Subject: 1.5 mL conical screw cap tube

Hello,

We supply clinical and research labs and want our own clear, single-use 1.5 mL conical tube with a screw cap, for spinning, freezing and posting samples. We expect to sell 10 million a year, and the factory cost should stay under 3 euro cents.

A tube filled to 1.5 mL must survive freezing at -80 °C. Empty tubes are autoclaved at 121 °C. Closed tubes go by air, so they must hold 95 kPa inside. They are spun at 16,000 x g for 15 minutes at 20 °C, with samples up to 1.06 g/mL. The rotors are 45° fixed-angle, with tube tips 84 mm from the axis. Outsides are wiped with 70% ethanol or dilute bleach.

Rotor holes are 11.0 mm across and 39 mm deep; rack holes run up to 11.6 mm. Our bench racks have 11.0 mm holes with 15 evenly spaced inward teeth, 1.0 mm wide, tips on a 9.6 mm circle, from 0.5 to 5.5 mm below the top face. Freezer drawers give 50 mm of clear height. Labs pay for waste by weight, so please stay under 1.5 g empty.

Users wear gloves and have one hand free. Closing should take at most three turns and 200 N mm. Caps get swapped or laid on the bench today; that must stop, and a 5 N tug must not part cap and tube. Pipette tips, up to 7.0 mm across at the mouth, must reach the last drops, and the pellet must be visible.

We mould, extrude, blow and thermoform plastics, have a toolroom and assembly lines, and buy rubber, metal, film and sterilising from the usual trade suppliers.

Regards,
Product management, labware

## Design

**What the sample does to the tube**

Three loads matter: the spin, the freeze and the closing torque. Ice takes about 9% more room than water, so 1.5 mL becomes 1.63 mL. The closed tube therefore needs clearly more room than that, or the ice itself pushes the cap off.

The holes set the diameter. I put 10.5 mm over the widest feature below the support, which leaves 0.25 mm a side in an 11.0 hole. The tube hangs by a 13.0 mm flange whose underside is 35.1 mm above the tip, inside the 39 mm depth. Only about 1.15 mL fits below that level, so the neck above the flange has to hold sample too.

That makes the wall critical. With a 9.3 mm neck and a 46 mm tube, a 1.0 mm wall throughout leaves about 1.46 mL to the rim. Winning the room back takes 5.6 mm more length, and the closed tube would then be over 53 mm in a 50 mm drawer. So the wall is 0.6 mm at the rim, 0.7 mm at the flange and 0.85 mm at the cone's shoulder and below. That gives 1.70 mL to the rim and 1.72 mL closed. Over frozen sample the air shrinks from 0.22 to about 0.09 mL, roughly 1.5 bar above ambient. I design for 1.7 bar.

I size the spin for 20,000 x g, to keep a quarter in hand. The worst hoop stress is at the cone's shoulder, 21 mm below the liquid surface measured outward from the rotor's axis. The field there averages 0.77 of its value at the tip, so the pressure is 1060 x 0.77 x 196,000 x 0.021 = 3.4 MPa. Times 3.55/0.85, that is 14 MPa. The barrel is about 2 mm slimmer than the hole and can only lean on one side of it, so its wall bears that pressure alone. The filled tube, 2.9 g, also pulls on its flange with about 310 N, or 8 MPa if it spreads evenly over the 38 mm² that rests around an 11.0 hole. The 19 mm² of barrel wall just below the ribs takes up to 16 MPa from the same pull.

The bottom is a cone 15.5 mm long with a rounded tip of 2.2 mm outside radius. It gathers the pellet and the last drops where a pipette reaches them. A skirt round the cone would let the tube stand, but 0.8 mm of skirt over that length adds about 0.24 g to 1.3 g. That breaks the 1.5 g limit and blurs the view of the pellet, so there is no skirt.

**Polypropylene for both mouldings**

Polystyrene softens below 121 °C. Polycarbonate is clearer, but it is a poor choice for steam and for a thin part that must fold. Medical polypropylene takes the autoclave, ethanol and bleach, folds without breaking, and is clear enough at these walls. Its weakness is cold: it is glassy at -80 °C, so tubes must thaw before they are opened.

**Thread outside, rubber on the rim**

A thread inside the neck would make a slimmer cap, but ridges 0.5 mm high in an 8.1 mm bore leave 7.1 mm for a 7.0 mm pipette tip. The thread goes outside: 10.3 mm over the crest, one start, right hand, 2.1 mm pitch, two full turns plus run-outs. The cap comes free in two and a half turns. Two starts would halve that, but the lead angle rises from 3.9° to 7.8°, and wet polypropylene with a friction coefficient near 0.1 holds only up to 5.7°, so the rubber's friction alone would then keep the cap shut.

For the seal, the cheapest answer is a bare plastic plug pressed into the bore. It lives on perhaps 0.1 mm of interference, which the scatter of two mouldings can use up, and it relaxes in storage. A second shot of soft plastic needs a more complex tool. I take a bought 7 x 1 mm O-ring in EPDM, which stands steam, ethanol and bleach, and is less permeable than silicone.

It sits on a 7.3 mm plug under the roof, stretched 4%, behind a 7.6 mm lip. The neck enters a 9.6 mm groove with 0.15 mm a side and squeezes the cord from 1.0 to 0.75 mm. The groove is then about 80% full down to the lip.

I want torque to set the squeeze, not the stack of sizes, so the shut cap's mouth stays 0.25 mm above the tube's bead. The last 43° of turn does the squeezing. At 150 N mm, with dry rubber friction near 1.0 at 4.2 mm radius, the flanks taking 0.3 at 4.9 mm and the thread's lead adding 0.33 mm, the preload is 150/6.0 = 25 N. Air at 1.7 bar over the O-ring's 8.45 mm mean diameter pushes back with 9.5 N. The friction values are estimates to be tested.

**A cap that turns but cannot leave**

A fixed hinge is no use on a cap that turns two and a half times. The strap has to end in a ring that circles the neck. A separate tether would do, but it means another moulding and another assembly stroke on every tube. The cost aim decides for cap, strap and ring in one piece.

The ring has a 10.6 mm bore. It passes the thread, snaps over an 11.3 mm bead and turns on a 10.4 mm seat between bead and flange. Centred, the bead overlaps it by 0.35 mm a side. I estimate that it holds about 10 N.

The strap is 12.4 mm long and 3 mm wide, 0.6 mm thick at the cap, 0.45 at the ring and 0.3 in its middle. Folded to a 1.5 mm inside radius, 0.3 mm strains by 0.15/1.65 = 9% at the surface. It yields at the first closing and keeps a bend that holds the cap beside the mouth. At 0.6 mm throughout the strain would be 17%. The strap is too short for the cap to rise square off the rim, so the cap goes on and off tipped. That keeps the loop small, but whether the skirt then starts freely on the thread is still open; if it catches, the strap must be longer.

For one-handed use, 15 ribs under the flange, 0.7 mm wide and 5.3 mm long, drop between the rack's teeth. At 150 N mm they share about 30 N, or 2 N each. The cap has 36 fine flutes for gloved fingers.

**Two moulds and a stock ring**

At 10 million a year both plastic pieces are injection moulded. With 32 cavities that is 312,500 shots a year for each mould.

The tube is gated at its tip. One core forms the bore and the whole rim, so no parting line crosses the seal. Two slides form flange, seat, bead and thread. The ribs run along the pull.

The cap is moulded with strap and ring flat, gated on the roof. The groove's bore equals the crest of the cap's thread, 9.6 mm, so the core's nose, which forms the groove, can unscrew out through the thread. Twelve notches in the mouth stop the cap turning meanwhile. The plug is hollow: once its centre pin has drawn back, the lip can give inward and strip off the core.

Assembly: push the O-ring over the plug's lip, press the ring down over thread and bead with the strap still flat, then fold the cap over and screw it on.

**Against the brief**

- 1.5 mL, frozen full: room met, 1.72 mL closed; sealing at -80 °C to be tested, since EPDM is glassy there too. If it leaks, the O-ring must change to a low-temperature silicone.
- Clear height 50 mm: met, 47.95 mm closed.
- Mass under 1.5 g: met, 1.3 g.
- Rotor and rack holes: met from 11.0 to 11.6 mm; the tube is 10.5 mm at the widest and 35.1 mm deep. In an 11.6 mm hole the tube can shift 0.55 mm, which puts the edge at most 5.8 + 0.55 = 6.35 mm from the tube's axis. The flange is as wide as the ring, 13.0 mm, so its 6.5 mm radius still rests all round. An open cap, about 0.4 g and 19 mm out, puts an empty tube's weight 0.4 x 19/1.3 = 5.8 mm off the axis, inside that radius. A flange of 12.3 mm, the cap's width, would slip off the edge on one side and bear only to (6.15² - 5.8² + 0.55²)/(2 x 0.55) = 4.1 mm past the axis there, so the open tube would tip by itself. Rack teeth: met, the 0.7 mm ribs pass between them through gaps of π x 9.6/15 - 1.0 = 1.0 mm, and the 9.3 mm barrel passes inside their 9.6 mm circle. Closing with one gloved hand: to be tested.
- 16,000 x g: to be tested. 14 to 16 MPa at 20,000 x g is half of yield or a little more, with no large factor left. At 45° a sideways pull as large as the one along the tube also bends the barrel until it leans on the hole. That bending isn't in the sum and must be worked out; if it passes yield, the barrel's wall must be thicker and the neck longer to keep the room, as the rack's teeth leave the barrel almost no room to widen.
- 95 kPa: to be tested; the preload is about five times the load.
- 121 °C: the materials stand it with the cap loose, as polypropylene melts near 150 °C or above and EPDM serves to about 150 °C; whether thread, plug and ring keep their sizes is to be tested. Ethanol and bleach: met by the materials.
- Three turns: met, 2.5. Torque under 200 N mm: 150 planned, sealing at that torque to be tested.
- Cap kept with its tube: met, by the strap and a ring of 10.6 mm bore under the 11.3 mm bead. 5 N tug: to be tested, about 10 N estimated.
- Pipette access: met, 8.1 mm at the mouth. Visible pellet: met, nothing surrounds the cone.
- 3 cents: not costed; resin, O-ring, machine time and assembly have to be added up before the moulds are ordered. The one-piece cap, the stock O-ring and the thin walls serve it.

Weak spots: the skirt may rub the thread as the tipped cap goes on, the strap's pull adds a little to the running torque, and its loop needs room beside the closed tube. It reaches about 12 mm from the axis, so I still need the hole spacing of your rotors and racks.

design.py (build123d, millimetres) builds the pieces and their assembly, and ends with product, the parts list, where each made piece names the folder of its shop programs. Its other words: bodies: what moves as one, the first standing still; joints: a tree, each at 0 in the pose drawn; after: joints that move first; holds_by: the pair that keeps a setting, or hand, or load; flexible: thin and springy; stops: copies that meet at the end of a range; order: each copy with the way it comes from, and how far; show: about six seconds of the product at work; stands: false if it is held, hung or bolted down; set: formed after fitting; comes_out: pulls right out; tube: a soft hose that may be pinched shut; bends: pressed aside as the other moves; limbs: a latch, tab or flap that bends as part of its piece; yearly: how many are made in a year; spec: the ratings, loads, sizes and flows of such a product.

FILE: design.py
"""1.5 mL conical tube with a tethered O-ring screw cap."""

from math import asin, atan2, degrees, hypot, isclose, radians, tan

from build123d import *


WALL, CONE_WALL = 0.6, 0.85  # thin in the neck for headspace, thick where spinning presses the sample hardest
DRAFT, EDGE_R, CORNER_R = 0.5, 0.1, 0.25

# Tube, from its tip up. Collar and flange: "tube 1.5", screw-cap kind, for rotor and rack holes of 11.0 to 11.6.
TUBE_L, TIP_R = 46, 2.2
CONE_D, CONE_L = 8.8, 15.5
COLLAR_D, COLLAR_L = 10.5, 5.3
RIBS, RIB_W, RIB_DEPTH, RIB_R = 15, 0.7, 1, 0.15
FLANGE_D, FLANGE_Z, FLANGE_H = 13, 35.1, 1.6  # rests all round, even with the tube against one side of an 11.6 hole
SEAT_D, SEAT_H = 10.4, 1.1  # the tether ring turns here
BEAD_D, BEAD_H = 11.3, 0.7  # keeps the ring below it
NECK_D = 9.3
BORE_D = NECK_D - 2 * WALL  # 1.7 mL to the rim: room for 1.5 mL to freeze
TAPER_Z = FLANGE_Z - COLLAR_L / 2  # the wall thickens from here to the cone
SEAT_Z = FLANGE_Z + FLANGE_H
BEAD_Z = SEAT_Z + SEAT_H
BEAD_TOP = BEAD_Z + BEAD_H
MOUTH_GAP = 0.25  # the shut cap stands clear of the bead, so that it always tightens on its seal
SHUT_Z = BEAD_TOP + MOUTH_GAP

# Thread: the maker's own, one start, right hand
THREAD_D, PITCH, TURNS = 10.3, 2.1, 2
THREAD_Z, THREAD_START = 40.2, 240  # height and bearing of its lower end
ROOT_W, CREST_W, ROOT_SUNK = 1, 0.4, 0.1
RUN_OUT_R, RUN_OUT_ANGLE = 1.5, 60
PLAY = 0.3  # of the cap on the neck

# Seal: an O-ring between the rim and the cap's ceiling, in a groove that the neck closes
O_RING_D, CORD = 7, 1  # drawn at its free size; fitted, the plug stretches it 4%
SQUEEZE = 0.25 * CORD  # at the closing torque; the groove is then 80% full down to the plug's lip
GROOVE_D = NECK_D + PLAY  # the bore of the cap's thread too, so that the core's nose unscrews through it

# Cap, from its mouth up
CAP_D, CAP_TOP_D, CAP_H, CAP_EDGE_R = 12.3, 12.1, 9.2, 0.3
BAND_H = 1.8
ROOF = 1  # inside the plug
FLUTES, FLUTE_R, FLUTE_DEPTH = 36, 0.3, 0.25
NOTCHES, NOTCH_W, NOTCH_DEPTH, NOTCH_DRAFT = 12, 1, 0.4, 10
MOUTH_D, MOUTH_H, LEAD_IN = THREAD_D + PLAY, 0.5, 0.5
PLUG_D, PLUG_BORE, PLUG_L, NOSE_D = 7.3, 6.4, 1.6, 6.9  # its nose leads into the O-ring and the tube
LIP_D, LIP_RAMP = 7.6, 0.3  # keeps the O-ring on the plug and strips off the core
CEILING = TUBE_L + CORD - SQUEEZE - SHUT_Z
THREAD_END = THREAD_Z + TURNS * PITCH + ROOT_W / 2 - SHUT_Z

# The cap's thread is a ridge like the neck's, with its crest on GROOVE_D; drawn plain at the neck's size
CAP_THREAD = {"male": False, "d": THREAD_D, "pitch": PITCH, "from": [0, 0, MOUTH_H + LEAD_IN], "to": [0, 0, THREAD_END]}

# Tether: moulded flat; the strap keeps this bend once the cap has been shut
RING_D, RING_T, RING_BEVEL = 13, 0.9, 0.25  # nearly square, so that a pull doesn't roll it over the bead
RING_BORE, RING_LEAD = 10.6, 0.3  # passes the thread and snaps over the bead
RING_Z = SEAT_Z + (SEAT_H + RING_T) / 2
STRAP_W, STRAP_BLEND, STRAP_SUNK = 3, 1, 0.3
CAP_ROOT_T, RING_ROOT_T, WEB_T = 0.6, 0.45, 0.3
BEND_R, LAND, RAMP = 1.5, 1, 1.5
REACH, FOLD = 12.2, 95  # from the axis to the strap's fold; the cap's swing from open to shut
FOLD_AT = Vector(-REACH, 0, SHUT_Z + WEB_T / 2)
CAP_OPEN = Pos(FOLD_AT) * Rot(0, -FOLD, 0) * Pos(REACH, 0, -WEB_T / 2)
RING_TOP = Plane(CAP_OPEN.inverse() * Pos(0, 0, RING_Z))  # in the cap's coordinates
KNEE = Axis.X.intersect(RING_TOP)  # where the strap's two legs would meet
BEND_SAVES = 2 * BEND_R / tan(radians(FOLD / 2)) - radians(180 - FOLD) * (BEND_R + WEB_T / 2)  # the corner less the arc
SPAN = KNEE.length + (RING_TOP.origin - KNEE).length - BEND_SAVES  # from cap to ring, as moulded
RING_FLAT = Plane((-SPAN, 0, 0), x_dir=(-1, 0, 0), z_dir=(0, 0, -1))


def neck_thread():
    """A trapezoidal ridge that runs out into the neck at both ends."""
    root, crest = NECK_D / 2 - ROOT_SUNK, THREAD_D / 2
    with BuildSketch(Plane.XZ) as section:
        Polygon((root, -ROOT_W / 2), (crest, -CREST_W / 2), (crest, CREST_W / 2), (root, ROOT_W / 2), align=None)
    with BuildLine() as path:
        Helix(PITCH, PITCH, crest)
    turn = sweep(section.sketch, path.line, is_frenet=True, mode=Mode.PRIVATE)
    first, last = (revolve(section.sketch, Axis((crest - RUN_OUT_R, 0, 0), (0, 0, way)), RUN_OUT_ANGLE, mode=Mode.PRIVATE) for way in (-1, 1))
    ridge = [first, *(Pos(0, 0, n * PITCH) * turn for n in range(TURNS)), Pos(0, 0, TURNS * PITCH) * last]
    return [Pos(0, 0, THREAD_Z) * Rot(0, 0, THREAD_START) * part for part in ridge]


def make_tube():
    rise = CONE_L - TIP_R
    cone_angle = degrees(atan2(CONE_D / 2, rise) - asin(TIP_R / hypot(CONE_D / 2, rise)))
    taper_r = BORE_D / 2 - (TUBE_L - TAPER_Z) * tan(radians(DRAFT))
    with BuildPart() as tube:
        with BuildSketch(Plane.XZ) as profile:
            with BuildLine():
                tip = CenterArc((0, TIP_R), TIP_R, -90, 90 - cone_angle)
                well = CenterArc((0, TIP_R), TIP_R - CONE_WALL, -90, 90 - cone_angle)
                Polyline(tip @ 1, (CONE_D / 2, CONE_L), (NECK_D / 2, FLANGE_Z),
                         (FLANGE_D / 2, FLANGE_Z), (FLANGE_D / 2, SEAT_Z), (SEAT_D / 2, SEAT_Z), (SEAT_D / 2, BEAD_Z),
                         (BEAD_D / 2, BEAD_Z), (BEAD_D / 2, BEAD_TOP), (NECK_D / 2, BEAD_TOP), (NECK_D / 2, TUBE_L),
                         (BORE_D / 2, TUBE_L), (taper_r, TAPER_Z), (CONE_D / 2 - CONE_WALL, CONE_L), well @ 1)
                Line(well @ 0, tip @ 0)
            make_face()
            rim = profile.vertices().group_by(Axis.Y)[-1]
            seat_corners = profile.vertices().filter_by(lambda v: isclose(v.X, SEAT_D / 2))
            bead_edge = profile.vertices().filter_by(lambda v: isclose(v.X, BEAD_D / 2) and isclose(v.Y, BEAD_TOP))
            fillet(rim + seat_corners + bead_edge, EDGE_R)
            fillet(profile.vertices().filter_by(lambda v: isclose(v.X, NECK_D / 2) and v.Y < THREAD_Z), CORNER_R)
        revolve(axis=Axis.Z)
        # Ribs for a toothed rack
        with BuildSketch(Plane.XY.offset(FLANGE_Z)):
            with PolarLocations(COLLAR_D / 2, RIBS, start_angle=90):
                RectangleRounded(RIB_DEPTH, RIB_W, RIB_R, align=(Align.MAX, Align.CENTER))
        extrude(amount=-COLLAR_L, taper=DRAFT)
        add(neck_thread())
    return tube.part


def side_view(*points):
    return [(p.X, p.Z) for p in points]


def strap_end(root_t):
    """Distance from cap or ring, and thickness."""
    return (-STRAP_SUNK, 0), (-STRAP_SUNK, root_t), (LAND, root_t), (LAND + RAMP, WEB_T)


def make_cap(flat=False):
    """The cap as it stands open, or flat as it leaves the mould."""
    ring_top = RING_FLAT if flat else RING_TOP
    plug_end, lip_top, hollow = CEILING - PLUG_L, CEILING - CORD, CAP_H - ROOF
    cap_end = [Vector(-CAP_D / 2 - along, 0, thick) for along, thick in strap_end(CAP_ROOT_T)]
    ring_end = [ring_top.from_local_coords((-RING_D / 2 - along, 0, -thick)) for along, thick in strap_end(RING_ROOT_T)]
    outer_knee = KNEE + (-WEB_T / tan(radians(FOLD / 2)), 0, WEB_T)
    with BuildPart() as cap:
        # Skirt, roof, and the hollow plug with the O-ring's groove
        with BuildSketch(Plane.XZ) as profile:
            Polygon((MOUTH_D / 2, 0), (CAP_D / 2, 0), (CAP_TOP_D / 2, CAP_H), (0, CAP_H), (0, hollow),
                    (PLUG_BORE / 2 - EDGE_R / 2, hollow), (PLUG_BORE / 2, plug_end), (NOSE_D / 2, plug_end),
                    (LIP_D / 2, plug_end + LEAD_IN), (LIP_D / 2, lip_top), (PLUG_D / 2, lip_top + LIP_RAMP), (PLUG_D / 2, CEILING),
                    (GROOVE_D / 2, CEILING), (GROOVE_D / 2, THREAD_END + LEAD_IN), (THREAD_D / 2, THREAD_END),
                    (THREAD_D / 2, MOUTH_H + LEAD_IN), (MOUTH_D / 2, MOUTH_H), align=None)
            fillet(profile.vertices().group_by(Axis.Y)[-1].sort_by(Axis.X)[-1], CAP_EDGE_R)
            fillet(profile.vertices().filter_by(lambda v: v.X > WALL and isclose(v.Y, hollow)), CORNER_R)
            fillet(profile.vertices().filter_by(lambda v: isclose(v.Y, CEILING)), EDGE_R)
        revolve(axis=Axis.Z)
        # Flutes for the fingers, above a plain band
        with BuildSketch(Plane.XY.offset(BAND_H)):
            with PolarLocations(CAP_D / 2 - FLUTE_DEPTH + FLUTE_R, FLUTES):
                Circle(FLUTE_R)
        extrude(amount=CAP_H, taper=-DRAFT, mode=Mode.SUBTRACT)
        # Notches inside the mouth, by which the mould holds the cap while its core unscrews
        with BuildSketch():
            with PolarLocations(MOUTH_D / 2, NOTCHES):
                Rectangle(NOTCH_W, NOTCH_W)
        extrude(amount=NOTCH_DEPTH, taper=NOTCH_DRAFT, mode=Mode.SUBTRACT)
        # Strap: flush with the mouth and the ring, and thinnest where it folds
        with BuildSketch(Plane.XZ):
            with BuildLine():
                Polyline(side_view(*cap_end))
                Polyline(side_view(*ring_end))
                for end, knee, radius in (0, KNEE, BEND_R), (-1, outer_knee, BEND_R + WEB_T):
                    if flat:
                        Line(side_view(cap_end[end], ring_end[end]))
                    else:
                        FilletPolyline(side_view(cap_end[end], knee, ring_end[end]), radius=radius)
            make_face()
        extrude(amount=STRAP_W / 2, both=True)
        # Ring: its flared bore leads it over the bead, and its square top edge catches under it
        with BuildSketch(Plane(ring_top.origin, x_dir=ring_top.x_dir, z_dir=-ring_top.y_dir)):
            Polygon((RING_BORE / 2, 0), (RING_BORE / 2, -RING_T / 2), (RING_BORE / 2 + RING_LEAD, -RING_T),
                    (RING_D / 2 - RING_BEVEL, -RING_T), (RING_D / 2, RING_BEVEL - RING_T), (RING_D / 2, 0), align=None)
        revolve(axis=Axis(ring_top.origin, ring_top.z_dir))
        # Blends at the strap's four roots
        flank_edges = cap.faces().filter_by(Plane.XZ).edges()
        fillet(flank_edges.filter_by(lambda e: round(e.length, 2) in (CAP_ROOT_T, RING_ROOT_T)), STRAP_BLEND)
    return cap.part


def make_o_ring():
    with BuildPart() as ring:
        Torus((O_RING_D + CORD) / 2, CORD / 2)
    return ring.part


if __name__ == "__main__":
    assembly = Compound(children=[
        make_tube(),  # Tube-1
        CAP_OPEN * make_cap(),  # Cap-1
        CAP_OPEN * Pos(0, 0, CEILING - CORD / 2) * make_o_ring(),  # O-ring-1
    ])

UNSCREWED = -360 * (TURNS + 0.5)  # the threads have parted, and the skirt swings clear of the rim
ON_SEAL = -360 * SQUEEZE / PITCH  # the rim meets the O-ring
TIGHT, SNUG, RUNNING = 150, 50, 5  # N mm; running, the flanks bear the pull of the strap's loop, up to 1.1 N along the tube
OVER_RIM = 60  # of the fold: the skirt nears the rim
FOLD_FORCE, WEIGHT = 0.12, 0.03  # N: the strap's spring at the flutes when it is folded, the filled tube
CAP_GRIP = Plane(CAP_OPEN).from_local_coords((0, -CAP_D / 2, CAP_H / 2))
TUBE_GRIP = [0, -FLANGE_D / 2, FLANGE_Z + FLANGE_H / 2]
SEAL, CAP_ON_TUBE = ["O-ring-1", "Tube-1"], ["Cap-1", "Tube-1"]

product = {
    "name": "1.5 mL conical screw cap tube",
    "yearly": 10_000_000,
    "pieces": {
        "Tube": {"folder": "tube", "material": "PP medical", "finish": "clear"},
        # Only the strap and the ring are flexible; the skirt and roof are stiff
        "Cap": {"folder": "cap", "material": "PP medical", "finish": "clear", "flexible": True, "set": True},
        "O-ring": {"bought": f"ORING {O_RING_D}x{CORD}", "material": "rubber EPDM", "finish": "black rubber"},
    },
    # The ring is snapped over the bead and turns loose; the O-ring is stretched on the plug behind its lip
    "bodies": {"tube": ["Tube-1"], "cap": ["Cap-1", "O-ring-1"]},
    "joints": [{"name": "screw", "type": "screw", "on": "tube", "moves": "cap", "at": [0, 0, SHUT_Z], "axis": [0, 0, -1], "pitch": PITCH,
                "range": [UNSCREWED, 0], "after": {"fold": FOLD}, "comes_out": True, "holds_by": SEAL}],
    # The cap swings only when it is off the thread. The strap bends all along
    "limbs": [{"name": "fold", "of": "Cap-1", "box": [[-REACH, -CAP_D, -WEB_T], [CAP_D, CAP_D, CAP_H + ROOF]], "at": FOLD_AT, "axis": [0, 1, 0],
               "range": [FOLD - 180, FOLD], "after": {"screw": UNSCREWED}, "with": ["O-ring-1"]}],
    "stops": [{"joint": "screw", "at": 0, "between": SEAL}],
    # The bead stretches the ring as it passes
    "bends": [CAP_ON_TUBE],
    "order": [
        {"put": ["Tube-1"]},
        {"group": "cap", "steps": [{"put": ["Cap-1"]}, {"put": ["O-ring-1"], "from": -Plane(CAP_OPEN).z_dir, "travel": 10}]},
        {"put": ["@cap"], "from": [0, 0, 1], "travel": 12},
    ],
    "show": [
        {"move": {"fold": OVER_RIM}, "seconds": 1.3},  # over the mouth
        {"move": {"screw": UNSCREWED}, "seconds": 1},
        {"move": {"fold": FOLD}, "seconds": 0.7},  # onto the neck
        {"move": {"screw": 0}, "seconds": 3},  # down onto the seal
    ],
    "stands": False,
    "spec": {
        "mates": [["Tube-1", "tube 1.5"]],
        "wetted": ["Tube-1", "Cap-1", "O-ring-1"], "meets": ["water", "ethanol", "bleach", "autoclave"],  # autoclaved with the cap loose
        "range_c": [-80, 121], "bar": 0.95, "grams": 1.3,  # thawed before it is opened
        # For 15 minutes at 20 C and 1.06 g/mL in a fixed-angle rotor. The barrel's wall bears the pressure alone, at half of PP's yield
        "rcf": 20000,
        "loads": [{"in": "Tube-1", "bar": 1.7},  # the air over 1.5 mL as it freezes
                  {"joint": "screw", "newton_metres": TIGHT / 1000}],
        # "fold" is the cap's body with the strap's upper leg: the fingers hold the flutes
        "acts": [
            {"act": "swing cap over", "joint": "fold", "from": 0, "to": FOLD, "grip": "fold", "at": CAP_GRIP, "hold": "Tube-1",
             "by": ["fold"], "curve": [[0, 0], [FOLD, FOLD_FORCE]], "source": "worked"},
            {"act": "screw cap close", "joint": "screw", "from": UNSCREWED, "to": 0, "grip": "fold", "at": CAP_GRIP, "hold": "Tube-1",
             "by": [SEAL, CAP_ON_TUBE], "curve": [[UNSCREWED, RUNNING], [ON_SEAL, RUNNING], [ON_SEAL / 2, SNUG], [0, TIGHT]],
             "source": "capping torque of a like tube"},
            {"act": "tube into hole", "mate": "tube 1.5 hole", "from": FLANGE_Z, "to": 0, "grip": "Tube-1", "at": TUBE_GRIP,
             "by": ["weight"], "curve": [[FLANGE_Z, -WEIGHT], [0, -WEIGHT]], "source": "worked"},
            {"act": "tube from hole", "mate": "tube 1.5 hole", "from": 0, "to": FLANGE_Z, "grip": "Tube-1", "at": TUBE_GRIP,
             "by": ["weight"], "curve": [[0, WEIGHT], [FLANGE_Z, WEIGHT]], "source": "worked"},
            {"act": "screw cap open", "joint": "screw", "from": 0, "to": UNSCREWED, "grip": "fold", "at": CAP_GRIP, "hold": "Tube-1",
             "by": [SEAL, CAP_ON_TUBE], "curve": [[0, TIGHT / 2], [ON_SEAL / 2, SNUG / 2], [ON_SEAL, RUNNING], [UNSCREWED, RUNNING]], "source": "worked"},
            {"act": "swing cap aside", "joint": "fold", "from": FOLD, "to": 0, "grip": "fold", "at": CAP_GRIP, "hold": "Tube-1",
             "by": ["fold"], "curve": [[FOLD, -FOLD_FORCE], [0, 0]], "source": "worked"},
        ],
    },
}
